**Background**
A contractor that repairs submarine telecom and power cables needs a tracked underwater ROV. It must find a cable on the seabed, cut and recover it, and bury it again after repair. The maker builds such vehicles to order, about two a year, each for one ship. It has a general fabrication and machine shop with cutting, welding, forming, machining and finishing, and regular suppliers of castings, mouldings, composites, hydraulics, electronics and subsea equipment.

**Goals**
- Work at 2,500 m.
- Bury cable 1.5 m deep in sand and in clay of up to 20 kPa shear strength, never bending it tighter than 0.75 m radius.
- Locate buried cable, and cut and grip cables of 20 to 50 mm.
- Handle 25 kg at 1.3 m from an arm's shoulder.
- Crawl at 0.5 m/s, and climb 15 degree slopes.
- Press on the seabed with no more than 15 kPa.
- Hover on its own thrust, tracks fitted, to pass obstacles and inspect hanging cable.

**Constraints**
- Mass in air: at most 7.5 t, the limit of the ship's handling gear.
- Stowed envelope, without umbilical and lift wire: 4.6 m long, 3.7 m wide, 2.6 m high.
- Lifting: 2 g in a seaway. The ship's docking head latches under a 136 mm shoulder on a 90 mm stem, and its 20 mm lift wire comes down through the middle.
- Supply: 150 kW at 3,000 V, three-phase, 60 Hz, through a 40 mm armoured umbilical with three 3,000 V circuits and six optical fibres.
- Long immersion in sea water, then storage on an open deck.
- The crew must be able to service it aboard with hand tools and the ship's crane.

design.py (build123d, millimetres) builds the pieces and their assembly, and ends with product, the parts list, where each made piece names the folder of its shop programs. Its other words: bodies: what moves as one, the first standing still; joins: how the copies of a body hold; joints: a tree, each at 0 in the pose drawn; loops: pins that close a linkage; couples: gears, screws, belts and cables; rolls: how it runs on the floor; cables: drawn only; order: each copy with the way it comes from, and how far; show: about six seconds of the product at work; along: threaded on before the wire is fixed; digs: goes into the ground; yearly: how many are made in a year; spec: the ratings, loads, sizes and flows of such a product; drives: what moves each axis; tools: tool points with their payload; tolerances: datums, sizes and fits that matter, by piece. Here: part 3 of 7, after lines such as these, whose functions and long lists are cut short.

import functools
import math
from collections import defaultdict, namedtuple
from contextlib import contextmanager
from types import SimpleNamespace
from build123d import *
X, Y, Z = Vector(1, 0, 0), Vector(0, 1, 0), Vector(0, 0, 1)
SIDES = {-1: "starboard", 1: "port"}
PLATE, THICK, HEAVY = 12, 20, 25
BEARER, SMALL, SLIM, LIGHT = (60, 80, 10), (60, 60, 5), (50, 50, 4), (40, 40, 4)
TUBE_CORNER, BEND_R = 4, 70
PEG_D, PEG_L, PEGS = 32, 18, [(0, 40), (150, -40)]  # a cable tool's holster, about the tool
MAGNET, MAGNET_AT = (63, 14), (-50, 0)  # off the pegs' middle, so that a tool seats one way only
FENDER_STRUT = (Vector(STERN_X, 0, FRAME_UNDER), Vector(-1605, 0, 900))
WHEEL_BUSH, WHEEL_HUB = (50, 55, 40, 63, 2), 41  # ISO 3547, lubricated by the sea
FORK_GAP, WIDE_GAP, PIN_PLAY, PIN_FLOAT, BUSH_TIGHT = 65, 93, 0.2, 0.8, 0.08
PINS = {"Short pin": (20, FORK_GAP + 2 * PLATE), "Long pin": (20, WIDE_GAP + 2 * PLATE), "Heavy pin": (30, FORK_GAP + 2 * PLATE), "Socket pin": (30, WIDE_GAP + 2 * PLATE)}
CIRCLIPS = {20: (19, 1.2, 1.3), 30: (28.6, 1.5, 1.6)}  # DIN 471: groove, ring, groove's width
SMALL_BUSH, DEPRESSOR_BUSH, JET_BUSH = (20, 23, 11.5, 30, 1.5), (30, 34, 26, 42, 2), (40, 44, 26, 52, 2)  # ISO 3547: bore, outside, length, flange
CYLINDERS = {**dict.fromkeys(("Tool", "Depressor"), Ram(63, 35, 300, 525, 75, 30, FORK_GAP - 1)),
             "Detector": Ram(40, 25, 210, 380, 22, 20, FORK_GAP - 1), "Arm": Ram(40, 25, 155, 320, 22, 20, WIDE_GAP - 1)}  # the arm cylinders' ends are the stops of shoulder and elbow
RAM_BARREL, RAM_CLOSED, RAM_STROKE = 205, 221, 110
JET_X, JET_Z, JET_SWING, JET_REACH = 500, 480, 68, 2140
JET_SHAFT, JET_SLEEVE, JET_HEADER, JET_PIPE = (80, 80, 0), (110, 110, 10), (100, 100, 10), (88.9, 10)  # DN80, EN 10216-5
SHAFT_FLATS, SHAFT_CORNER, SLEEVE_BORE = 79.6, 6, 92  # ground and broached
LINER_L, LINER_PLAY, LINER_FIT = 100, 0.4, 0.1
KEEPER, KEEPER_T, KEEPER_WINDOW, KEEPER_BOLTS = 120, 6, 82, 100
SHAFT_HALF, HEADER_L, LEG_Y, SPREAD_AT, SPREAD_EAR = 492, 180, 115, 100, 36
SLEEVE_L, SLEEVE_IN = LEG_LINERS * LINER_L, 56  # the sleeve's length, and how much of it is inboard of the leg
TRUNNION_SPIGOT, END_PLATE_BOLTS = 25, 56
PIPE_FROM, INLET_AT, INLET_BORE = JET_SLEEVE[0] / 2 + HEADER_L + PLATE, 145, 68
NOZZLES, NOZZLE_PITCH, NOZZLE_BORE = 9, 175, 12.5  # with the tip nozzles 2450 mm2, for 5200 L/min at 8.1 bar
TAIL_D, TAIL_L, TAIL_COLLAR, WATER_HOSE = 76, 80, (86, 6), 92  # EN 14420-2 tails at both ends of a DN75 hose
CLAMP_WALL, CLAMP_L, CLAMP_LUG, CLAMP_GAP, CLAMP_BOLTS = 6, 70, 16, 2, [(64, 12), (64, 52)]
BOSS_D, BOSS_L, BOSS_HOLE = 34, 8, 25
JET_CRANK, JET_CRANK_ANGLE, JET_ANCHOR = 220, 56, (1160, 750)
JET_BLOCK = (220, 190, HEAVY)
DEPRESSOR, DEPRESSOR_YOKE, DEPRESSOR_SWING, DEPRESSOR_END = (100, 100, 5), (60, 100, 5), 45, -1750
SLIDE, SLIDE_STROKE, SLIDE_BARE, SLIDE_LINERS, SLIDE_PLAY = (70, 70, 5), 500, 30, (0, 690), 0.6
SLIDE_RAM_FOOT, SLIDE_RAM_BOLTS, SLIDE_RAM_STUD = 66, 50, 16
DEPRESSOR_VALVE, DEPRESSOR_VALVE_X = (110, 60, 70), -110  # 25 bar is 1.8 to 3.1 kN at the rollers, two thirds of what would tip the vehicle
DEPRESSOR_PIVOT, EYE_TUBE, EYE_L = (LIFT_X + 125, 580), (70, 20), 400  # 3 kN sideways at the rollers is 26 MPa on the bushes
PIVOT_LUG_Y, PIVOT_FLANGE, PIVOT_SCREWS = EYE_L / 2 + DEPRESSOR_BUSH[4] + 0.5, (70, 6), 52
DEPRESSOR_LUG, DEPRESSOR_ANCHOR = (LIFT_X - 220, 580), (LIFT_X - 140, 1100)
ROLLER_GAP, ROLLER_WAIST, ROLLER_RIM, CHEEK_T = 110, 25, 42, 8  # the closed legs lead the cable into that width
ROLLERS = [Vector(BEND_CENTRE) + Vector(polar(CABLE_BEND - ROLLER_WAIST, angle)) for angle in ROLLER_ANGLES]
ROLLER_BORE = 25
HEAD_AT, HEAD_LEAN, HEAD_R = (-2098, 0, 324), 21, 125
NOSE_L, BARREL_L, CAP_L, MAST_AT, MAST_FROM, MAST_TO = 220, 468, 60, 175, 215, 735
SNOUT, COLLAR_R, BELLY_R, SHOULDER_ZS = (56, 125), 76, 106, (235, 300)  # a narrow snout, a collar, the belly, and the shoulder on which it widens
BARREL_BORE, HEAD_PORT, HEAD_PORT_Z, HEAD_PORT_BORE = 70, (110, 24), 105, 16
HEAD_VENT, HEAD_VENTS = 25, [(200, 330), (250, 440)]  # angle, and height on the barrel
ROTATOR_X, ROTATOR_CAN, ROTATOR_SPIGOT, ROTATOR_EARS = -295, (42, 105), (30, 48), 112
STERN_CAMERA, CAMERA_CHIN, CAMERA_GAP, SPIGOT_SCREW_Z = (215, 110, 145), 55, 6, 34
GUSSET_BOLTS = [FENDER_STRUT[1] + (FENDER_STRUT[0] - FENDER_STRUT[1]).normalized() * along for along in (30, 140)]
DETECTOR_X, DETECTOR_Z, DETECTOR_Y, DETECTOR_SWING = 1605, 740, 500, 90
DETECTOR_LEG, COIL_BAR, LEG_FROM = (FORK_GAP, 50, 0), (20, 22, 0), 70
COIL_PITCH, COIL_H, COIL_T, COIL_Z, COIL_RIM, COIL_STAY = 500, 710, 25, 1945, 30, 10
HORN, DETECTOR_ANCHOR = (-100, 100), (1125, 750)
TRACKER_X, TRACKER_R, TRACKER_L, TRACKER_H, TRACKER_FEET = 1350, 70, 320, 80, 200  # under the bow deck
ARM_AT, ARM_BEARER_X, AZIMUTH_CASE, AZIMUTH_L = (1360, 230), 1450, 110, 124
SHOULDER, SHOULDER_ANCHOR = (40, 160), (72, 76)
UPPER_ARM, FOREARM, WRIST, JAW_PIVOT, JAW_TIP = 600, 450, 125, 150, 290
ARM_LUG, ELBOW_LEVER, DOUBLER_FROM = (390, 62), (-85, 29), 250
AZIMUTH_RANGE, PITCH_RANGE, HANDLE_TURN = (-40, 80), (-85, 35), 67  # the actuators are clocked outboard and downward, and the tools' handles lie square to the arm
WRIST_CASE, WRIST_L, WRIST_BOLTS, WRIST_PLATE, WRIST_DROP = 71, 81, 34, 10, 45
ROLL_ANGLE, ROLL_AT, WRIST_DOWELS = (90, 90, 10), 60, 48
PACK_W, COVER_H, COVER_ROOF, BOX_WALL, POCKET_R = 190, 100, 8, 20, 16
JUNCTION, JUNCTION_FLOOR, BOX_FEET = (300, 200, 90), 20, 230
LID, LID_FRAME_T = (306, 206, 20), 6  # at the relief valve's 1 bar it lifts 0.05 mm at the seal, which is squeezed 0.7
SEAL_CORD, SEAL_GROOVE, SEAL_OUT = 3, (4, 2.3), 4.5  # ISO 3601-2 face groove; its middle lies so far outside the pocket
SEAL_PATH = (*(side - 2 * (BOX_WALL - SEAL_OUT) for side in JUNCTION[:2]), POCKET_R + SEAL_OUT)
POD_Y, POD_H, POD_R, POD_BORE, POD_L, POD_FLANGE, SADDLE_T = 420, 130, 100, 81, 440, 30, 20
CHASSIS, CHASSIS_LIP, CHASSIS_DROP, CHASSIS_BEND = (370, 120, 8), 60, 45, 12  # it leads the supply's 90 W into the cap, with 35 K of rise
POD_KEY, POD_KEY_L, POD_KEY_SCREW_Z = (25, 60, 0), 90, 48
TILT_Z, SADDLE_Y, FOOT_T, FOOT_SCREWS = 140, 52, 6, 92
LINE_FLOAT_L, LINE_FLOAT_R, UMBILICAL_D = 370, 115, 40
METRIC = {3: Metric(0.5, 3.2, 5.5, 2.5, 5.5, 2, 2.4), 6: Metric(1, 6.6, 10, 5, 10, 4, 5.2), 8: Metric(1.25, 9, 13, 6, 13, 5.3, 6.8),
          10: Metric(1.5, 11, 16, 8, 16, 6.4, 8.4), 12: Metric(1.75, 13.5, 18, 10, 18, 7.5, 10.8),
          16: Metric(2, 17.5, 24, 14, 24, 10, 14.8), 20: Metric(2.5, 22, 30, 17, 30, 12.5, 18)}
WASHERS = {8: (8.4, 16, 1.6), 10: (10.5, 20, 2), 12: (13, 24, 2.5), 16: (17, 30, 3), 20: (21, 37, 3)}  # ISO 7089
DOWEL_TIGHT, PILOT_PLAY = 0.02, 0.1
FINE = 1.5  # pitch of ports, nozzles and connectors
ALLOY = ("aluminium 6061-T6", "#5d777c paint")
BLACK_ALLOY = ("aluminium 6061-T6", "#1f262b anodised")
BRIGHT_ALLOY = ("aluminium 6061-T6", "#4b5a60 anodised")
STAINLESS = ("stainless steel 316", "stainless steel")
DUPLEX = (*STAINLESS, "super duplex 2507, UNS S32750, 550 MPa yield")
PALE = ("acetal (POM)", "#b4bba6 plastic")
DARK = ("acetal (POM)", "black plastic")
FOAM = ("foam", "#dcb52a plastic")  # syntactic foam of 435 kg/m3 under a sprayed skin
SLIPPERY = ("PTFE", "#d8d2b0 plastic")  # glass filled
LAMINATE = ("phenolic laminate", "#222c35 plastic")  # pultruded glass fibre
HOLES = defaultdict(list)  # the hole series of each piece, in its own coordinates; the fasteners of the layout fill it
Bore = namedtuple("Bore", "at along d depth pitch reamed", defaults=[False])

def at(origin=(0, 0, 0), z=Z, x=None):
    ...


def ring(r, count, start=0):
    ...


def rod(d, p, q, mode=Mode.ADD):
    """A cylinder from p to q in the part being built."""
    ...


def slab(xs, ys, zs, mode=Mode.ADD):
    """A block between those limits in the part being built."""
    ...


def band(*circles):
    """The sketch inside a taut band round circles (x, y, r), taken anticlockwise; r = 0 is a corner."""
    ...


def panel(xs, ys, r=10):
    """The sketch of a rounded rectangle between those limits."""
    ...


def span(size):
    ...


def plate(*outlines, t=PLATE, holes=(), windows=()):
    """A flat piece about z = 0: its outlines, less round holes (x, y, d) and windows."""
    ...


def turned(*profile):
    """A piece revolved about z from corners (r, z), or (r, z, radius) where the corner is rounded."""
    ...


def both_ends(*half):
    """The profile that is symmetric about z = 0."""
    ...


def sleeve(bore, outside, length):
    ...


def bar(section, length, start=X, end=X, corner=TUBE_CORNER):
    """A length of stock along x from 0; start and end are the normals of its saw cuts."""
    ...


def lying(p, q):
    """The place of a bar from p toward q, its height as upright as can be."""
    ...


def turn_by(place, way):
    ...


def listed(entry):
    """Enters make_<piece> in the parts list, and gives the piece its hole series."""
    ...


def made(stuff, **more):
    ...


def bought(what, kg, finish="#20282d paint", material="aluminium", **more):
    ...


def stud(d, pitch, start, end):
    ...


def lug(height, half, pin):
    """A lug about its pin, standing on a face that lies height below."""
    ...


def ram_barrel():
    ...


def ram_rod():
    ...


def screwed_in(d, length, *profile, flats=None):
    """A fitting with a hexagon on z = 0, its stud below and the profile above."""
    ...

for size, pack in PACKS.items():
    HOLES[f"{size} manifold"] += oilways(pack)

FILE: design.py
@bought("umbilical penetrator gland M36 x 1.5 for three 3000 V circuits and six fibres", 0.9, "stainless steel", "stainless steel", threads=stud(36, FINE, 0, -18))
def make_umbilical_gland():
    return screwed_in(36, 18, (26, 8), (26, 40), (22, 50), (0, 50))


@bought("O-ring 265 x 3, NBR 70", 0.007, "black rubber", "rubber NBR")
def make_lid_seal():
    """It lies as its groove runs."""
    length, width, r = SEAL_PATH
    with BuildPart() as part:
        with BuildSketch(Plane.YZ):
            with Locations((-width / 2, 0)):
                Circle(SEAL_CORD / 2)
        sweep(path=panel(span(length), span(width), r).wire())
    return part.part


@made(("acrylic", "clear"))
def make_junction_lid():
    return plate(panel(span(LID[0]), span(LID[1]), 6), t=LID[2])


@made(BLACK_ALLOY)
def make_lid_frame():
    window = panel(span(JUNCTION[0] - 2 * BOX_WALL), span(JUNCTION[1] - 2 * BOX_WALL), POCKET_R)
    return plate(panel(span(LID[0]), span(LID[1]), 6), t=LID_FRAME_T, windows=[window])


TERMINAL_ROW = (155.5, 44, 36)


def terminal_rail(ways):
    length, width, height = TERMINAL_ROW
    pitch = (length + 0.5) / ways
    with BuildPart() as part:
        slab(span(200), span(35), (0, 6))
        with Locations((0, 0, 6 + height / 2)), GridLocations(pitch, 0, ways, 1):
            Box(pitch - 0.5, width, height)
    return part.part


@bought("terminal rail with 24 terminal blocks", 0.45, "#7fa6c9 plastic", "PA6")
def make_terminal_rail():
    return terminal_rail(24)


@bought("terminal rail for 3.6 kV under oil: eight terminals 40 A with barriers, and four earth terminals bonded to the rail", 0.5, "#c9a23a plastic", "PA6")
def make_power_terminal_rail():
    return terminal_rail(12)


@made(BRIGHT_ALLOY)
def make_pod_tube():
    end = POD_L / 2
    return turned(*both_ends((POD_BORE - 1, end - 30), (POD_BORE, end - 30), (POD_BORE, end - 5), (POD_BORE + 1.5, end), (POD_R - 1, end), (POD_R, end - 1)))


@made(BRIGHT_ALLOY)
def make_pod_cap():
    spigot, root = POD_BORE - 0.06, POD_BORE - 4  # the groove squeezes a 5 mm cord by a fifth
    return turned((0, -25), (spigot - 1, -25), (spigot, -23), (spigot, -17), (root, -17), (root, -11), (spigot, -11), (spigot, 0),
                  (POD_R + 8, 0), (POD_R + 8, POD_FLANGE - 2), (POD_R + 6, POD_FLANGE), (0, POD_FLANGE))


@listed({"bought": "ORING 154x5", "material": "rubber NBR"})
def make_pod_seal():
    with BuildPart() as part:
        Torus(POD_BORE - 1.5, 2.5)
    return part.part


@made(DARK)
def make_pod_saddle():
    return plate(band((-115, -POD_H, 0), (115, -POD_H, 0), (0, 0, POD_R + 20)), t=SADDLE_T, holes=[(0, 0, 2 * POD_R + 0.4)])


@made(BRIGHT_ALLOY)
def make_pod_key():
    """Screwed to cap and deck on bare faces: it keeps the pod from turning, and bonds it to the frame and its anodes."""
    return bar(POD_KEY, POD_KEY_L)


@made(("aluminium 5052-H32", "aluminium"))
def make_pod_chassis():
    length, width, t = CHASSIS
    with BuildPart() as part:
        with BuildSketch(Plane.XZ) as side:
            Polygon((0, 0), (length, 0), (length, t), (t, t), (t, CHASSIS_LIP), (0, CHASSIS_LIP), align=None)
            fillet(side.vertices().sort_by_distance((t, t, 0))[0], CHASSIS_BEND)
            fillet(side.vertices().sort_by_distance((0, 0, 0))[0], CHASSIS_BEND + t)
        extrude(amount=width / 2, both=True)
    return part.part


@bought("board pillar M3 x 10 with a 6 mm stud, stainless", 0.002, "stainless steel", "stainless steel", threads=stud(3, 0.5, 0, -6))
def make_standoff():
    with BuildPart() as part:
        with BuildSketch():
            RegularPolygon(2.75, 6, major_radius=False)
        extrude(amount=10)
        rod(3, (0, 0, 0), (0, 0, -6))
    return part.part


@bought("enclosed power supply 120 V to 24 V, 600 W, fused, with six lamp dimmers", 1.3, "aluminium")
def make_power_supply():
    with BuildPart() as part:
        slab(span(170), span(100), (0, 50))
        with Locations((0, 0, 55)), GridLocations(0, 12, 1, 8):
            Box(170, 3, 10)
    return part.part


@bought("fibre-optic gyro, depth sensor interface and fibre video multiplexer, 24 V 25 W", 1.5, "#b08a2a paint")
def make_gyro_unit():
    with BuildPart() as part:
        slab(span(170), span(100), (0, 30))
        rod(84, (30, 0, 30), (30, 0, 75))
    return part.part


# ================================================================ pins, bushes and cylinders
def pin(d, grip):
    """A headed pin about its middle, grooved for a DIN 471 ring."""
    r, (groove, _, width), end = (d - PIN_PLAY) / 2, CIRCLIPS[d], grip / 2 + PIN_FLOAT
    return turned((0, -grip / 2 - 4), (d / 2 + 3.5, -grip / 2 - 4), (d / 2 + 3.5, -grip / 2), (r, -grip / 2), (r, end), (groove / 2, end),
                  (groove / 2, end + width), (r, end + width), (r, end + 4), (r - 1, end + 5), (0, end + 5))


@made(DUPLEX)
def make_short_pin():
    return pin(*PINS["Short pin"])


@made(DUPLEX)
def make_long_pin():
    return pin(*PINS["Long pin"])


@made(DUPLEX)
def make_heavy_pin():
    return pin(*PINS["Heavy pin"])


@made(DUPLEX)
def make_socket_pin():
    return pin(*PINS["Socket pin"])


@made(DUPLEX)
def make_pivot_pin():
    """Its flange is screwed to the lug, and its end carries a bush of the depressor's eye."""
    r, tip, (flange, t) = DEPRESSOR_BUSH[0] / 2 - 0.05, -HEAVY - DEPRESSOR_BUSH[2], PIVOT_FLANGE
    return turned((0, tip), (r - 1, tip), (r, tip + 1), (r, 0), (flange / 2, 0), (flange / 2, t), (0, t))


def circlip(d):
    groove, t, _ = CIRCLIPS[d]
    return sleeve(groove, groove + 6, t)


@bought("shaft circlip DIN 471 20 x 1.2, stainless", 0.0013, "stainless steel", "stainless steel")
def make_small_circlip():
    return circlip(20)


@bought("shaft circlip DIN 471 30 x 1.5, stainless", 0.0035, "stainless steel", "stainless steel")
def make_large_circlip():
    return circlip(30)


def bush(bore, outside, length, flange, t):
    """The flange stands on z = 0 and the sleeve goes down into its H7 seat, for which it is sold oversize."""
    r = (outside + BUSH_TIGHT) / 2
    return turned((bore / 2, t), (flange / 2, t), (flange / 2, 0), (r, 0), (r, t - length), (bore / 2, t - length))


@bought("flanged plain bush 20 x 23 x 11.5, flange 30, plastic", 0.0023, "#d8d2b0 plastic", "plastic")
def make_small_bush():
    return bush(*SMALL_BUSH)


@bought("flanged plain bush 30 x 34 x 26, flange 42, plastic", 0.009, "#d8d2b0 plastic", "plastic")
def make_depressor_bush():
    return bush(*DEPRESSOR_BUSH)


@bought("flanged plain bush 40 x 44 x 26, flange 52, plastic", 0.012, "#d8d2b0 plastic", "plastic")
def make_jet_bush():
    return bush(*JET_BUSH)


@bought("flanged plain bush 50 x 55 x 40, flange 63, plastic, for running under water", 0.027, "#d8d2b0 plastic", "plastic")
def make_wheel_bush():
    return bush(*WHEEL_BUSH)


def cylinder_barrel(c):
    """The rear pin lies along y at the origin, and the rod points to +x."""
    eye, tube, neck = 0.9 * c.pin, c.bore + 10, c.neck
    front = c.closed - eye - 12
    with BuildPart() as part:
        rod(2 * eye, (0, 0.5 - FORK_GAP / 2, 0), (0, FORK_GAP / 2 - 0.5, 0))
        rod(c.rod, (0, 0, 0), (neck, 0, 0))
        rod(tube, (neck, 0, 0), (front, 0, 0))
        slab((front - 90, front - 30), span(30), (c.bore / 2 - 2, tube / 2 + 14))  # load-holding valve and ports
        rod(c.bore, (neck + 18, 0, 0), (neck + 43 + c.stroke, 0, 0), Mode.SUBTRACT)
        rod(c.rod + 0.1, (neck + 18, 0, 0), (front, 0, 0), Mode.SUBTRACT)
        rod(c.pin, (0, -FORK_GAP, 0), (0, FORK_GAP, 0), Mode.SUBTRACT)
    return part.part


def cylinder_rod(c):
    eye, neck = 0.9 * c.pin, c.neck
    with BuildPart() as part:
        rod(c.bore - 0.1, (neck + 18, 0, 0), (neck + 43, 0, 0))
        rod(c.rod, (neck + 18, 0, 0), (c.closed, 0, 0))
        rod(2 * eye, (c.closed, -c.rod_eye / 2, 0), (c.closed, c.rod_eye / 2, 0))
        rod(c.pin, (c.closed, -c.rod_eye, 0), (c.closed, c.rod_eye, 0), Mode.SUBTRACT)
    return part.part


def cylinder_name(kind, valve="load-holding valve"):
    c = CYLINDERS[kind]
    return f"subsea hydraulic cylinder {c.bore}/{c.rod} x {c.stroke}, eye ends for {c.pin} mm pins, {valve}, 210 bar"


@bought(cylinder_name("Tool") + ", position transducer", 6.5, material="stainless steel")
def make_tool_cylinder_barrel():
    return cylinder_barrel(CYLINDERS["Tool"])


@bought(cylinder_name("Tool") + ", position transducer", 4.5, "chrome", "stainless steel")
def make_tool_cylinder_rod():
    return cylinder_rod(CYLINDERS["Tool"])


DEPRESSOR_RAM = cylinder_name("Depressor", "load-holding valve on the rod side only") + ", position transducer"


@bought(DEPRESSOR_RAM, 6.5, material="stainless steel")
def make_depressor_cylinder_barrel():
    return cylinder_barrel(CYLINDERS["Depressor"])


@bought(DEPRESSOR_RAM, 4.5, "chrome", "stainless steel")
def make_depressor_cylinder_rod():
    return cylinder_rod(CYLINDERS["Depressor"])

@bought("subsea three-way reducing and relieving valve, set to 25 bar, 40 L/min, with anti-cavitation check valve and 4-20 mA pressure transducer", 1.9)
def make_depressor_valve():
    """It keeps one pressure on the depressor's piston, whichever way that moves: the rollers float on the cable."""
    length, width, height = DEPRESSOR_VALVE
    with BuildPart() as part:
        slab(span(length), span(width), (0, height))
        rod(30, (-25, 0, height), (-25, 0, height + 55))  # cartridge and its adjuster
        rod(22, (25, 0, height), (25, 0, height + 45))  # transducer
    return part.part


@bought(cylinder_name("Detector"), 3, material="stainless steel")
def make_detector_cylinder_barrel():
    return cylinder_barrel(CYLINDERS["Detector"])


@bought(cylinder_name("Detector"), 1.7, "chrome", "stainless steel")
def make_detector_cylinder_rod():
    return cylinder_rod(CYLINDERS["Detector"])


@bought(cylinder_name("Arm"), 2.5, material="stainless steel")
def make_arm_cylinder_barrel():
    return cylinder_barrel(CYLINDERS["Arm"])


@bought(cylinder_name("Arm"), 1.6, "chrome", "stainless steel")
def make_arm_cylinder_rod():
    return cylinder_rod(CYLINDERS["Arm"])


SPREAD_RAM = "subsea hydraulic cylinder 40/25 x 110, tapped ends, position transducer, 210 bar"


@bought(SPREAD_RAM, 1.7, material="stainless steel")
def make_spread_cylinder_barrel():
    return ram_barrel()


@bought(SPREAD_RAM, 0.85, "chrome", "stainless steel")
def make_spread_cylinder_rod():
    return ram_rod()


SLIDE_RAM = "subsea hydraulic cylinder 40/25 x 500, rear flange and ports, M16 rod end, load-holding valve, position transducer, 210 bar"
SLIDE_RAM_BARREL, SLIDE_RAM_CLOSED = (length - RAM_STROKE + SLIDE_STROKE for length in (RAM_BARREL, RAM_CLOSED))


@bought(SLIDE_RAM, 4.6, material="stainless steel")
def make_slide_cylinder_barrel():
    with BuildPart() as part:
        add(turned((0, 0), (25, 0), (25, SLIDE_RAM_BARREL - 2), (23, SLIDE_RAM_BARREL), (12.55, SLIDE_RAM_BARREL), (12.55, 60 + SLIDE_STROKE), (20, 60 + SLIDE_STROKE), (20, 35), (0, 35)))
        extrude(panel(span(SLIDE_RAM_FOOT), span(SLIDE_RAM_FOOT), 6), amount=30)
    return part.part


@bought(SLIDE_RAM, 2.4, "chrome", "stainless steel", threads=stud(16, 2, SLIDE_RAM_CLOSED, SLIDE_RAM_CLOSED + SLIDE_RAM_STUD))
def make_slide_cylinder_rod():
    shoulder, tip = SLIDE_RAM_CLOSED, SLIDE_RAM_CLOSED + SLIDE_RAM_STUD
    return turned((0, 35), (19.95, 35), (19.95, 60), (12.5, 60), (12.5, shoulder), (8, shoulder), (8, tip), (0, tip))


# ================================================================ jet tool
@made(DUPLEX)
def make_jet_shaft():
    with BuildPart() as part:
        with BuildSketch(Plane.YZ):
            RectangleRounded(*JET_SHAFT[:2], SHAFT_CORNER)
            Rectangle(SHAFT_FLATS, SHAFT_FLATS, mode=Mode.INTERSECT)
        extrude(amount=2 * SHAFT_HALF)
    return part.part


@made(DUPLEX)
def make_jet_crank():
    square = Rot(0, 0, -JET_CRANK_ANGLE) * panel(span(SHAFT_FLATS + 0.1), span(SHAFT_FLATS + 0.1), 0)  # filed to the bar, then welded
    return plate(band((0, 0, 73), (JET_CRANK, 0, 36)), holes=[(JET_CRANK, 0, 30)], windows=[square])


@made(DUPLEX)
def make_shaft_end_plate():
    return plate(band((-42, -42, 10), (42, -42, 10), (SPREAD_AT, 0, 28), (42, 42, 10), (-42, 42, 10)), t=THICK, holes=[(0, 0, TRUNNION_SPIGOT)])


@made(DUPLEX)
def make_jet_trunnion():
    """Its spigot passes through the end plate into the shaft, and takes the shear off the bolts."""
    spigot, tail, journal = TRUNNION_SPIGOT / 2 - 0.02, -THICK - 25, JET_BUSH[0] / 2 - 0.05
    return turned((0, tail), (spigot - 1, tail), (spigot, tail + 1), (spigot, 0), (25, 0), (25, 10), (journal, 10), (journal, 35), (journal - 1, 36), (0, 36))


@made(BLACK_ALLOY)
def make_jet_bearing_block():
    w, h, t = JET_BLOCK
    return plate(panel(span(w), (60 - h, 60), 0), t=t, holes=[(0, 0, JET_BUSH[1])])


@made(DUPLEX)
def make_leg_sleeve():
    return bar((*JET_SLEEVE[:2], (JET_SLEEVE[0] - SLEEVE_BORE) / 2), SLEEVE_L)


@made(SLIPPERY)
def make_leg_liner():
    """Three lie end to end in the sleeve, and the outer edges wipe the shaft."""
    outside, inside = span(SLEEVE_BORE - LINER_FIT), span(SHAFT_FLATS + LINER_PLAY)
    return plate(panel(outside, outside, 2), t=LINER_L, windows=[panel(inside, inside, SHAFT_CORNER)])


@made(DUPLEX)
def make_liner_keeper():
    """One on each end of the sleeve holds the liners in against the shaft's drag"""
    outside, inside = span(KEEPER), span(KEEPER_WINDOW)
    return plate(panel(outside, outside), t=KEEPER_T, windows=[panel(inside, inside, SHAFT_CORNER)])


@made(STAINLESS)
def make_leg_ear():
    return plate(band((JET_SLEEVE[0] / 2, 45, 0), (JET_SLEEVE[0] / 2, -45, 0), (SPREAD_AT, 0, 24)), t=THICK)


@made(DUPLEX)
def make_leg_header():
    with BuildPart() as part:
        add(bar(JET_HEADER, HEADER_L))
        rod(INLET_BORE, (HEADER_L / 2, 0, 0), (HEADER_L / 2, 0, JET_HEADER[1]), Mode.SUBTRACT)
    return part.part


@made(DUPLEX)
def make_leg_flange():
    return plate(panel(span(110), span(110)), holes=[(0, 0, INLET_BORE)])


@made(DUPLEX)
def make_jet_leg():
    return bar(JET_PIPE, JET_REACH - PIPE_FROM)


@made(STAINLESS)
def make_leg_cap():
    with BuildSketch() as disc:
        Circle(JET_PIPE[0] / 2)
    return plate(disc.sketch)


@made(STAINLESS)
def make_nozzle_boss():
    spigot, r, foot = BOSS_HOLE / 2 - 0.15, BOSS_D / 2, -JET_PIPE[1]
    return turned((0, foot), (spigot - 0.5, foot), (spigot, foot + 0.5), (spigot, 0), (r, 0), (r, BOSS_L - 0.5), (r - 0.5, BOSS_L), (0, BOSS_L))


NOZZLE_FLATS, NOZZLE_HEAD, NOZZLE_STUD = 28, 14, 16


@made(STAINLESS, threads=stud(20, FINE, -3, -NOZZLE_STUD))
def make_jet_nozzle():
    with BuildPart() as part:
        with BuildSketch():
            RegularPolygon(NOZZLE_FLATS / 2, 6, major_radius=False)
        extrude(amount=NOZZLE_HEAD)
        add(turned((0, 0), (9, 0), (9, -3), (10, -3), (10, 1 - NOZZLE_STUD), (9, -NOZZLE_STUD), (0, -NOZZLE_STUD)))
        Hole(NOZZLE_BORE / 2)
    return part.part


ELBOW_OUT, ELBOW_BACK, ELBOW_R, SWIVEL_L = 125, 175, TAIL_D / 2, 40
SWIVEL = "swivel joint DN65, 16 bar, with butt-weld end, elbow and collared DN75 hose tail, 316"


@bought(SWIVEL, 1.1, "stainless steel", "stainless steel 316")
def make_inlet_swivel():
    bore, seat = INLET_BORE / 2, ELBOW_R + 0.05
    return turned((bore, 0), (44, 0), (49, 8), (49, SWIVEL_L), (seat, SWIVEL_L), (seat, SWIVEL_L / 2 - 0.05), (bore, SWIVEL_L / 2 - 0.05))


@bought(SWIVEL, 1.7, "stainless steel", "stainless steel 316")
def make_inlet_elbow():
    with BuildPart() as part:
        with BuildLine():
            FilletPolyline((0, 0, SWIVEL_L / 2), (0, 0, ELBOW_OUT), (-ELBOW_BACK, 0, ELBOW_OUT), radius=ELBOW_OUT - SWIVEL_L)
        with BuildSketch(Plane.XY.offset(SWIVEL_L / 2)):
            Circle(ELBOW_R)
            Circle(INLET_BORE / 2, mode=Mode.SUBTRACT)
        sweep()
        with Locations(at((TAIL_L - ELBOW_BACK, 0, ELBOW_OUT), -X)):
            add(sleeve(INLET_BORE + 2, *TAIL_COLLAR))
    return part.part


@bought("half of a bolted safety clamp EN 14420-3 for 75 x 8 hose, 25 bar, aluminium", 0.3, "aluminium")
def make_hose_clamp():
    """Its lip hooks behind the tail's collar, which lies on z = 0."""
    bore, outside = WATER_HOSE / 2, WATER_HOSE / 2 + CLAMP_WALL
    with BuildPart() as part:
        add(turned((TAIL_D / 2, -CLAMP_WALL), (outside, -CLAMP_WALL), (outside, CLAMP_L), (bore, CLAMP_L), (bore, 0), (TAIL_D / 2, 0)))
        for k in (-1, 1):
            slab((k * (bore + 1), k * (CLAMP_BOLTS[0][0] + 10)), (0, CLAMP_LUG), (0, CLAMP_L - CLAMP_WALL))
        split(bisect_by=Plane.XZ.offset(-CLAMP_GAP / 2), keep=Keep.BOTTOM)
    return part.part


# ================================================================ depressor and stern head
HEAD = Pos(HEAD_AT) * Rot(0, HEAD_LEAN, 0)
ARM_HEEL, YOKE_FACE = DEPRESSOR_PIVOT[0] + 60, DEPRESSOR_END + DEPRESSOR_YOKE[0] / 2
ARM_MOUTH, SLIDE_HEEL = YOKE_FACE + SLIDE_BARE, ARM_HEEL - SLIDE_RAM_CLOSED - THICK
ARM_TOP = JET_Z + DEPRESSOR[1] / 2
MAST_SEAT = MAST_AT - SMALL[1] / 2


@made(STAINLESS)
def make_depressor_eye():
    r, end, seat = EYE_TUBE[0] / 2, EYE_L / 2, DEPRESSOR_BUSH[1] / 2
    floor = end - DEPRESSOR_BUSH[2]
    return turned(*both_ends((r - EYE_TUBE[1], floor), (seat, floor), (seat, end - 1), (seat + 1, end), (r, end)))


@made(STAINLESS)
def make_depressor_hanger():
    foot = ARM_TOP - DEPRESSOR_PIVOT[1]
    with BuildSketch() as outline:
        Circle(55)
        Rectangle(110, 55, align=(Align.CENTER, Align.MAX))
        split(bisect_by=Plane.XZ.offset(-foot), keep=Keep.BOTTOM)
    return plate(outline.sketch, t=THICK, holes=[(0, 0, EYE_TUBE[0] + PIN_PLAY)])


@made(STAINLESS)
def make_depressor_arm():
    return bar(DEPRESSOR, ARM_HEEL - ARM_MOUTH)


@made(STAINLESS)
def make_arm_end_plate():
    return plate(panel(span(DEPRESSOR[0]), span(DEPRESSOR[1]), TUBE_CORNER), holes=[(0, 0, 36)])


@made(STAINLESS)
def make_depressor_slide():
    """Run out, it has 125 MPa with 3 kN at the rollers."""
    return bar(SLIDE, SLIDE_HEEL - YOKE_FACE, corner=SHAFT_CORNER)


@made(STAINLESS)
def make_slide_end_plate():
    return plate(panel(span(SLIDE_RAM_FOOT), span(SLIDE_RAM_FOOT), SHAFT_CORNER), t=THICK)


@made(DARK)
def make_slide_liner():
    outside, inside = span(DEPRESSOR[0] - 2 * DEPRESSOR[2] - SLIDE_PLAY), span(SLIDE[0] + SLIDE_PLAY)
    return plate(panel(outside, outside, 2), t=LINER_L, windows=[panel(inside, inside, SHAFT_CORNER)])


@made(STAINLESS)
def make_depressor_lug():
    return lug(DEPRESSOR_LUG[1] - ARM_TOP, 70, 30)


@made(STAINLESS)
def make_depressor_yoke():
    return bar(DEPRESSOR_YOKE, ROLLER_GAP)


@made((STAINLESS[0], "#1f262b paint"))
def make_roller_cheek():
    """A steep, open triangle about the yoke. Its edge lies well inside the rollers' rims, so that no steel touches the cable."""
    hubs = [(p.X - DEPRESSOR_END, p.Y - JET_Z, 24) for p in reversed(ROLLERS)]
    window = band((-150, -170, 12), (-72, -255, 12), (-12, -150, 12), (-22, -80, 12), (-65, -80, 12))
    return plate(band(*hubs, (30, -150, 15), (0, 15, 48)), t=CHEEK_T, windows=[window])


@made(DARK)
def make_cable_roller():
    """A vee with a round waist: it meets the cable wherever that lies between the jet legs, and rolls it to the middle."""
    end = ROLLER_GAP / 2 - 0.5
    return turned((0, -end), (ROLLER_RIM, -end), (ROLLER_RIM, 6 - end), (ROLLER_WAIST - 5, 0, 50), (ROLLER_RIM, end - 6), (ROLLER_RIM, end), (0, end))


@made(STAINLESS)
def make_roller_axle():
    return turned(*both_ends((0, ROLLER_GAP / 2), ((ROLLER_BORE - PIN_PLAY) / 2, ROLLER_GAP / 2)))


@made(ALLOY)
def make_head_mast():
    return bar(SMALL, MAST_TO - MAST_FROM)


@made(ALLOY)
def make_head_gusset():
    low, high = ((HEAD * Pos(MAST_AT, 0, z)).position for z in (MAST_TO - 140, MAST_TO - 25))
    return plate(band(*[(p.X - FENDER_STRUT[1].X, p.Z - FENDER_STRUT[1].Z, 22) for p in (low, *GUSSET_BOLTS, high)]), t=CHEEK_T)


@made(ALLOY)
def make_head_floor():
    return plate(band((0, 0, COLLAR_R + 10), (MAST_SEAT, -28, 0), (MAST_SEAT, 28, 0)))


@made(ALLOY)
def make_head_ring():
    return plate(band((0, 0, HEAD_R + 6), (MAST_SEAT, -28, 0), (MAST_SEAT, 28, 0)), panel((ROTATOR_X - 70, -100), span(100), 20),
                 holes=[(0, 0, 2 * BARREL_BORE), (ROTATOR_X, 0, 2 * ROTATOR_SPIGOT[0] + 4)])


@made(PALE)
def make_head_nose():
    r, length = SNOUT
    return turned((0, 0), (r, 0, 14), (r, length), (COLLAR_R - 4, length + 10), (COLLAR_R, NOSE_L - 50), (COLLAR_R, NOSE_L), (0, NOSE_L))


@made(PALE)
def make_head_barrel():
    low, high = SHOULDER_ZS
    return turned((BARREL_BORE, 0), (COLLAR_R + 10, 0), (BELLY_R, 40, 30), (BELLY_R, low), (BELLY_R + 6, low), (HEAD_R, high, 60), (HEAD_R, BARREL_L), (BARREL_BORE, BARREL_L))


@made(PALE)
def make_head_port():
    """The sea floods the head through it."""
    rim, proud, spigot, bore = HEAD_PORT[0] / 2, HEAD_PORT[1], (HEAD_VENT + BUSH_TIGHT) / 2, HEAD_PORT_BORE / 2
    tip = BARREL_BORE - BELLY_R + 5
    return turned((bore, tip), (spigot - 1, tip), (spigot, tip + 1), (spigot, 0), (rim, 0), (rim, proud, 3), (rim - 14, proud), (bore, 4))


@made(PALE)
def make_head_cap():
    return turned((10, 0), (HEAD_R, 0), (HEAD_R, 18), (102, 18), (92, CAP_L, 25), (10, CAP_L))


@bought("cable detector probe, three-axis coil, 24 V 2 W, M12 stud", 2.2, "black plastic", "plastic", threads=stud(12, 1.75, 0, -12))
def make_cable_probe():
    return turned((0, -12), (6, -12), (6, 0), (30, 0), (30, 390, 6), (8, 390), (8, 410), (0, 410))


# ================================================================ detector
@made(LAMINATE)
def make_detector_leg():
    return bar(DETECTOR_LEG, COIL_Z + 30 - DETECTOR_Z - LEG_FROM)


@made(LAMINATE)
def make_coil_bar():
    return bar(COIL_BAR, 3 * COIL_PITCH - 20)


@made(BLACK_ALLOY)
def make_detector_heel():
    return plate(band((0, 0, 36), (0, 300, 25), (*HORN, 26)), holes=[(0, 0, 20), (*HORN, 20)])


@bought("pulse-induction search coil 710 x 490 for a dual-mode cable tracker, 24 V", 4.6, "#222c35 plastic", "plastic")
def make_search_coil():
    """Neighbours stand rim to rim; a cross of thin stays carries the boss for the middle screw."""
    w = COIL_PITCH - 2
    with BuildPart() as part:
        with BuildSketch():
            RectangleRounded(w, COIL_H, 25)
            with BuildSketch(mode=Mode.SUBTRACT) as opening:
                Rectangle(w - 2 * COIL_RIM, COIL_H - 2 * COIL_RIM)
                chamfer(opening.vertices(), 65)
            Circle(COIL_STAY + 2)
        extrude(amount=COIL_T)
        with BuildSketch():
            Rectangle(COIL_STAY, COIL_H - COIL_RIM)
            Rectangle(w - COIL_RIM, COIL_STAY)
        extrude(amount=COIL_STAY)
    return part.part


@bought("cable tracker electronics pod: pulse transmitter, three receiver channels and RS-485, 24 V 60 W, 3000 m", 7)
def make_tracker_pod():
    """It lies along y, and hangs by two feet that end at z = 0."""
    end = TRACKER_L / 2
    with BuildPart() as part:
        with Locations(at((0, 0, -TRACKER_H), Y)):
            add(turned(*both_ends((0, end), (TRACKER_R + 4, end), (TRACKER_R + 4, end - 20), (TRACKER_R, end - 20))))
        for y in span(TRACKER_FEET):
            slab(span(90), (y - 15, y + 15), (-TRACKER_H, 0))
    return part.part


# ================================================================ manipulators
AZIMUTH = "hydraulic rotary actuator 900 N m, 120 degrees, with its bearings and load-holding valves, 210 bar"
WRIST_ACTUATOR = "hydraulic rotary actuator 190 N m, 120 degrees, with its bearings and load-holding valves, 210 bar"
JAW_UNIT = "hydraulic wrist motor 190 N m, endless, with rotary joint, jaw actuator and intermeshing jaws, 100 mm opening, 210 bar"


def actuator_case(r, length):
    return turned((0, 0), (r - 2, 0), (r, 2), (r, 18), (r - 2, 20), (r - 2, length - 16), (r, length - 14), (r, length - 2), (r - 2, length),
                  (r / 2 + 0.05, length), (r / 2 + 0.05, length - 30.1), (0, length - 30.1))


def actuator_output(r, case, length):
    return turned((0, case - 30), (r / 2, case - 30), (r / 2, case + 0.2), (0.8 * r, case + 0.2), (0.8 * r, length), (0, length))


@bought(AZIMUTH, 12, material="steel")
def make_azimuth_actuator():
    return actuator_case(75, AZIMUTH_CASE)


@bought(AZIMUTH, 2, "stainless steel", "stainless steel")
def make_azimuth_flange():
    return actuator_output(75, AZIMUTH_CASE, AZIMUTH_L)


@bought(WRIST_ACTUATOR, 2.1, material="steel")
def make_wrist_actuator():
    return actuator_case(40, WRIST_CASE)


@bought(WRIST_ACTUATOR, 0.5, "stainless steel", "stainless steel")
def make_wrist_flange():
    return actuator_output(40, WRIST_CASE, WRIST_L)


@made(BRIGHT_ALLOY)
def make_turret_base():
    return plate(panel((-70, 105), span(130), 25))


@made(BRIGHT_ALLOY)
def make_turret_cheek():
    return plate(band((-55, PLATE, 0), (90, PLATE, 0), (*SHOULDER_ANCHOR, 26), (*SHOULDER, 34)), holes=[(*SHOULDER, 20), (*SHOULDER_ANCHOR, 20)])


LOWER_LUG, UPPER_LUG = (ARM_LUG[0], -ARM_LUG[1]), (UPPER_ARM - ARM_LUG[0], ARM_LUG[1])


@made(BRIGHT_ALLOY)
def make_upper_arm_plate():
    lugs = [band((x - math.copysign(120, -y), 0, 30), (x, y, 26), (x + math.copysign(100, -y), 0, 30)) for x, y in (LOWER_LUG, UPPER_LUG)]
    return plate(band((0, 0, 38), (UPPER_ARM, 0, 38)), *lugs, holes=[(0, 0, SMALL_BUSH[1]), (UPPER_ARM, 0, SMALL_BUSH[1]), (*LOWER_LUG, 20), (*UPPER_LUG, 20)])


@made(BRIGHT_ALLOY)
def make_upper_arm_web():
    return plate(panel(span(300), span(WIDE_GAP), 0), holes=[(x, 0, 45) for x in (-90, 0, 90)])


def forearm_plate(length, radius):
    return plate(band((0, 0, 36), (length, 0, radius)), band((0, 0, 35), (*ELBOW_LEVER, 24)), holes=[(0, 0, 20), (*ELBOW_LEVER, 20)])


@made(BRIGHT_ALLOY)
def make_long_forearm_plate():
    return forearm_plate(FOREARM, 40)


@made(BRIGHT_ALLOY)
def make_short_forearm_plate():
    return forearm_plate(FOREARM - 115, 30)


@made(BRIGHT_ALLOY)
def make_forearm_doubler():
    """Welded all round onto the long plate, where that carries the wrist alone: 50 MPa at the rated side force."""
    return plate(band((DOUBLER_FROM, 0, 28), (FOREARM, 0, 37)))


@made(BRIGHT_ALLOY)
def make_forearm_web():
    return plate(panel(span(240), span(FORK_GAP), 0), holes=[(x, 0, 30) for x in (-70, 0, 70)])


WRIST_FACE = WRIST_L - FORK_GAP / 2


@made(DUPLEX)
def make_wrist_cheek():
    low = -WRIST_DROP - WRIST_PLATE - 8
    return plate(band((-35, low, 0), (45, low, 0), (0, 0, 36)), t=WRIST_PLATE)


@made(DUPLEX)
def make_wrist_shelf():
    return plate(panel((-28, 60), (-26, WRIST_FACE), 0), band((45, 10, 34), (WRIST, 0, 40)), t=WRIST_PLATE)


@made(BRIGHT_ALLOY)
def make_roll_bracket():
    w, h, t = ROLL_ANGLE
    with BuildPart() as part:
        with BuildSketch(Plane.YZ):
            Polygon((0, 0), (w, 0), (w, t), (t, t), (t, h), (0, h), align=None)
        extrude(amount=35, both=True)
    return part.part


@bought(JAW_UNIT, 2.4, material="steel")
def make_wrist_motor():
    return actuator_case(40, 80)


def tine(s):
    """A hooked finger about the jaw's pivot, on the side s."""
    reach = JAW_TIP - JAW_PIVOT
    with BuildSketch() as sketch:
        add(band((0, 0, 20), (s * 38, reach / 2, 12)))
        add(band((s * 38, reach / 2, 12), (s * 6, reach - 6, 6)))
    return sketch.sketch


@bought(JAW_UNIT, 2.2, "stainless steel", "stainless steel")
def make_jaw_head():
    with BuildPart() as part:
        add(actuator_output(40, 80, JAW_PIVOT - 26))
        for y in (-8.2, 20.2):
            extrude(Plane((0, y, JAW_PIVOT), X, -Y) * tine(-1), amount=12, dir=-Y)
            slab(span(36), (y - 12, y), (JAW_PIVOT - 28, JAW_PIVOT))
        rod(16, (0, -22, JAW_PIVOT), (0, 22, JAW_PIVOT))
    return part.part


@bought(JAW_UNIT, 0.5, "stainless steel", "stainless steel")
def make_jaw_finger():
    return plate(tine(1), t=16, holes=[(0, 0, 16.1)])


def cable_tool(jaw, s):
    """A ram, a jaw plate with its throat, a T-handle for the manipulator, and a steel foot with a pocket for the holster's magnet."""
    with BuildPart() as part:
        slab((-190, 190), span(150), (0, 25))
        with Locations(*PEGS):
            Cylinder(PEG_D / 2 + 0.5, 60, mode=Mode.SUBTRACT)
        rod(120, (-230, 0, 75), (-30, 0, 75))
        rod(70, (-30, 0, 95), (60, 0, 95))
        extrude(Plane.XZ * jaw, amount=35, both=True)
        rod(44, (200, 0, 150), (200, 0, 225))
        rod(19, (200, 0, 225), (200, 0, 275))
        rod(19.5, *[(200 + x, y, 275) for x, y in ring(55, 2, 90 + s * HANDLE_TURN)])
        rod(MAGNET[0] + 14, (*MAGNET_AT, 0), (*MAGNET_AT, MAGNET[1]), Mode.SUBTRACT)
    return part.part


@bought("hydraulic cable cutter for 60 mm armoured cable, aluminium ram, steel jaw and foot, 210 bar", 21, material="steel")
def make_cable_cutter():
    return cable_tool(band((50, 40, 20), (150, 40, 20), (262, 110, 22), (215, 160, 20), (20, 165, 15)) - band((165, 85, 32), (260, 20, 32)), -1)


@bought("hydraulic cable gripper, 15 to 100 mm, 200 kN line pull, 210 bar", 30, material="steel")
def make_cable_gripper():
    return cable_tool(band((50, 40, 20), (260, 45, 25), (260, 150, 25), (50, 160, 20)) - band((120, 97, 7), (280, 97, 54)), 1)


@made(FOAM)
def make_gripper_float():
    """It sits astride the gripper's ram: 5 L, which lift 3 kg."""
    with BuildPart() as part:
        slab((-145, 25), span(190), (75, 260))
        rod(120, (-200, 0, 75), (80, 0, 75), Mode.SUBTRACT)
    return part.part


# ================================================================ cameras, lamps and acoustics
PAN_TILT = "oil-filled pan and tilt actuator, worm geared, with potentiometers and slip rings, 24 V 30 W, 20 N m"
ROTATOR = "oil-filled camera rotator actuator, worm geared, with potentiometer and slip ring, 24 V 15 W, 20 N m"


@bought(PAN_TILT, 0.7)
def make_pan_base():
    return turned((0, 0), (40, 0), (40, 47), (37, 50), (15.05, 50), (15.05, 24.9), (0, 24.9))


@bought(PAN_TILT, 1.7)
def make_pan_head():
    with BuildPart() as part:
        add(turned((0, 25), (15, 25), (15, 50.2), (34, 50.2), (34, TILT_Z), (0, TILT_Z)))
        rod(80, (0, 10.2 - SADDLE_Y, TILT_Z), (0, SADDLE_Y - 10.2, TILT_Z))
        rod(24.1, (0, -SADDLE_Y, TILT_Z), (0, SADDLE_Y, TILT_Z), Mode.SUBTRACT)
    return part.part


@bought(PAN_TILT, 0.5)
def make_tilt_saddle():
    with BuildPart() as part:
        rod(24, (0, -SADDLE_Y, 0), (0, SADDLE_Y, 0))
        for s in SIDES:
            slab(span(40), (s * (SADDLE_Y - 10), s * SADDLE_Y), span(FOOT_SCREWS + 16))
    return part.part


@bought(ROTATOR, 1.6)
def make_rotator_case():
    r, length = ROTATOR_CAN
    with BuildPart() as part:
        add(turned((0, -length), (r, -length, 6), (r, 0), (0, 0)))
        extrude(panel(span(ROTATOR_EARS + 20), span(30)), amount=-8)
        rod(30.1, (0, 0, 0), (0, 0, -40.1), Mode.SUBTRACT)
    return part.part


@bought(ROTATOR, 0.5)
def make_rotator_spigot():
    r, top = ROTATOR_SPIGOT
    return turned((0, -40), (15, -40), (15, 0.2), (r, 0.2), (r, top - 1), (r - 1, top), (0, top))


@bought("low-light monochrome camera 24 V 4 W and lamp 120 V 250 W in one housing, 3000 m", 6)
def make_stern_camera():
    """A plain box. Its two windows are in the chin, and look down along +x."""
    (length, width, height), seat = STERN_CAMERA, ROTATOR_SPIGOT[1] - PLATE - CAMERA_GAP
    with BuildPart() as part:
        slab(span(length), span(width), (0, height))
        chamfer(part.edges().filter_by(Axis.Y).group_by(Axis.Z)[0].sort_by(Axis.X)[-1], CAMERA_CHIN)
        fillet(part.edges(), 6)
        with Locations(*[at(((length - CAMERA_CHIN) / 2, y, CAMERA_CHIN / 2), X - Z) for y in span(48)]):
            Cylinder(21, 8, mode=Mode.SUBTRACT)
        rod(2 * ROTATOR_SPIGOT[0] + PILOT_PLAY, (0, 0, 0), (0, 0, seat), Mode.SUBTRACT)
        rod(24, (0, 0, 0), (0, 0, seat + 20), Mode.SUBTRACT)  # the plug's well
    return part.part


OPTIC_H, OPTIC_TAIL = 44, -85


def optic(*profile):
    """A sealed housing that looks along +x, on a plain foot."""
    with BuildPart() as part:
        with Locations(at((0, 0, OPTIC_H), X)):
            add(turned((0, OPTIC_TAIL), (9, OPTIC_TAIL), *profile))
        slab(span(40), span(FOOT_SCREWS + 16), (0, FOOT_T))
        slab(span(40), span(30), (0, OPTIC_H))
    return part.part


def camera(r):
    return optic((9, -65), (r, -65, 5), (r, 65), (r + 3, 65), (r + 3, 90), (r - 5, 90), (r - 7, 84), (0, 84))


@bought("colour zoom camera, 3000 m, 24 V 8 W", 1.5)
def make_colour_camera():
    return camera(35)


@bought("low-light monochrome camera, 3000 m, 24 V 4 W", 1.1)
def make_mono_camera():
    return camera(29)


@bought("subsea lamp 120 V 250 W, 3000 m", 0.8)
def make_lamp():
    return optic((9, -60), (24, -60, 5), (24, 15), (38, 40), (38, 68), (33, 68), (14, 48), (0, 48))


@bought("scanning obstacle sonar 675 kHz on a mast, 24 V 12 W", 4.5, "black plastic")
def make_sonar():
    return turned((0, 0), (42, 0), (42, 20), (20, 24), (20, 520), (44, 525), (44, 660), (55, 665), (55, 735, 22), (0, 735))


@bought("acoustic beacon with its own battery and depth sensor, 3000 m, on an M16 stalk", 6, "#222c35 paint", threads=stud(16, 2, 0, -20))
def make_beacon():
    return turned((0, -20), (8, -20), (8, 0), (20, 0), (20, 12), (13, 15), (13, 150), (66, 150, 8), (66, 345), (58, 348), (58, 380, 15), (0, 380))


@bought("clamp-on umbilical float for 40 mm cable, syntactic foam, 2500 m", 5.5, "#c47a1e plastic", "plastic")
def make_line_float():
    end = LINE_FLOAT_L / 2
    with BuildPart() as part:
        add(turned(*both_ends((UMBILICAL_D / 2, end), (70, end, 20), (LINE_FLOAT_R, end - 55, 70))))
        for z in (-105, 105):  # recesses of the clamp bolts
            rod(26, (-60, -120, z), (-60, -60, z), Mode.SUBTRACT)
            rod(26, (60, 120, z), (60, 60, z), Mode.SUBTRACT)
    return part.part


# ================================================================ fasteners
def make_cap_screw(d, length):
    m = METRIC[d]
    with BuildPart() as part:
        add(turned((0, -length), (d / 2, -length), (d / 2, 0), (m.head / 2, 0), (m.head / 2, 0.9 * d), (m.head / 2 - 0.1 * d, d), (0, d)))
        with BuildSketch(Plane.XY.offset(d)):
            RegularPolygon(m.key / 2, 6, major_radius=False)
        extrude(amount=-0.55 * d, mode=Mode.SUBTRACT)
    return part.part


def make_hex_bolt(d, length):
    with BuildPart() as part:
        with BuildSketch():
            RegularPolygon(METRIC[d].flats / 2, 6, major_radius=False)
        extrude(amount=METRIC[d].hex_h)
        rod(d, (0, 0, 0), (0, 0, -length))
    return part.part


def make_washer(d):
    return sleeve(*WASHERS[d])


def make_dowel(d, length):
    r, c = d / 2, d / 10
    return turned((0, 0), (r - c, 0), (r, c), (r, length - c), (r - c, length), (0, length))


def make_diamond_pin(d, length):
    """Its far end is relieved along x and bears on two narrow lands, so that it takes up 0.2 mm of error in the holes' distance."""
    with BuildSketch() as head:
        Polygon(*both_ends((-0.35 * d, -0.1 * d), (-0.07 * d, -0.55 * d), (0.07 * d, -0.55 * d), (0.35 * d, -0.1 * d)), align=None)
        Circle((d - PILOT_PLAY) / 2, mode=Mode.INTERSECT)
    with BuildPart() as part:
        add(make_dowel(d, length))
        with BuildSketch(Plane.XY.offset(length)):
            Circle(d)
            add(head.sketch, mode=Mode.SUBTRACT)
        extrude(amount=-d - 1, mode=Mode.SUBTRACT)
    return part.part


def make_tie_rod(d, length):
    return turned((0, -length), (d / 2, -length), (d / 2, 0), (0, 0))


def make_lock_nut(d):
    m = METRIC[d]
    with BuildPart() as part:
        with BuildSketch():
            RegularPolygon(m.flats / 2, 6, major_radius=False)
        extrude(amount=m.nut_h)
        rod(0.9 * m.flats, (0, 0, 0), (0, 0, m.nut_h + 0.3 * d))
        Hole(d / 2)
    return part.part


# ================================================================ layout: each call places a copy and enters its step of assembly
COPIES, BODIES, FASTENERS, PORTS = {}, defaultdict(list), {}, {}
ORDER, JOINS, JOINTS, LOOPS, COUPLES, DRIVES, TOOLS, CABLES = [], [], [], [], [], [], [], []
now = SimpleNamespace(base=Location(), body="frame", steps=ORDER)
CLEAR = 4500  # a travel that takes any piece clear of the vehicle


def flat(x, y, z, s=1):
    return at((x, y, z), Z * s, X)


def upright(x, y, z, angle=0):
    return at((x, y, z), -Y, X) * Rot(0, 0, angle)


def across(x, y, z):
    return at((x, y, z), X, Y)


def running(way, x, y, z):
    return lying((x, y, z), Vector(x, y, z) + way)


def xyz(v):
    return [round(c, 4) + 0.0 for c in v]


def point(p):
    return xyz((now.base * Pos(Vector(p))).position)


def heading(way):
    return [round(c, 7) + 0.0 for c in turn_by(now.base, way)]


def step(names, way, travel=CLEAR, then=()):
    """way is the side that they come from, a list of moves from their place outward, or the word for a band; then are the moves beyond travel."""
    way = [way * travel, *then] if then else way
    if isinstance(way, str):
        now.steps.append({"put": names, "in_place": way})
    elif isinstance(way, list):
        now.steps.append({"put": names, "path": [heading(move) for move in way]})
    else:
        now.steps.append({"put": names, "from": heading(way), "travel": travel} if now.steps else {"put": names})


@contextmanager
def within(place=Location(), body=None, group=None, way=Z):
    """What follows is placed in that frame, on that body; a group is built aside and then brought in from way."""
    before = dict(vars(now))
    now.base, now.body, now.steps = now.base * place, body or now.body, [] if group else now.steps
    yield
    steps = now.steps
    vars(now).update(before)
    if group:
        now.steps.append({"group": group, "steps": steps})
        step([f"@{group}"], way)


def piece_of(copy):
    return copy.rpartition("-")[0]


def copy_of(piece, place=Location(), body=None):
    name = f"{piece}-{sum(piece_of(c) == piece for c in COPIES) + 1}"
    COPIES[name] = now.base * place
    BODIES[body or now.body].append(name)
    return name


def put(piece, place=Location(), way=Z, body=None, travel=CLEAR, then=(), **joins):
    name = copy_of(piece, place, body)
    step([name], way, travel, then)
    JOINS.extend([name, other, kind] for kind, others in joins.items() for other in others)
    return name


def put_unit(place, way, *parts):
    """The parts (piece, body) or (piece, body, place in the unit) of one bought unit go in together."""
    names = [copy_of(piece, place * inner[0] if inner else place, body) for piece, body, *inner in parts]
    step(names, way)
    return names

def bore(copy, p, along, d, depth, pitch=0, reamed=False):
    back = COPIES[copy].inverse() * now.base
    hole = Bore(tuple(xyz((back * Pos(Vector(p))).position)), tuple(xyz(turn_by(back, along))), d, round(depth, 2), pitch, reamed)
    if hole not in HOLES[piece_of(copy)]:
        HOLES[piece_of(copy)].append(hole)
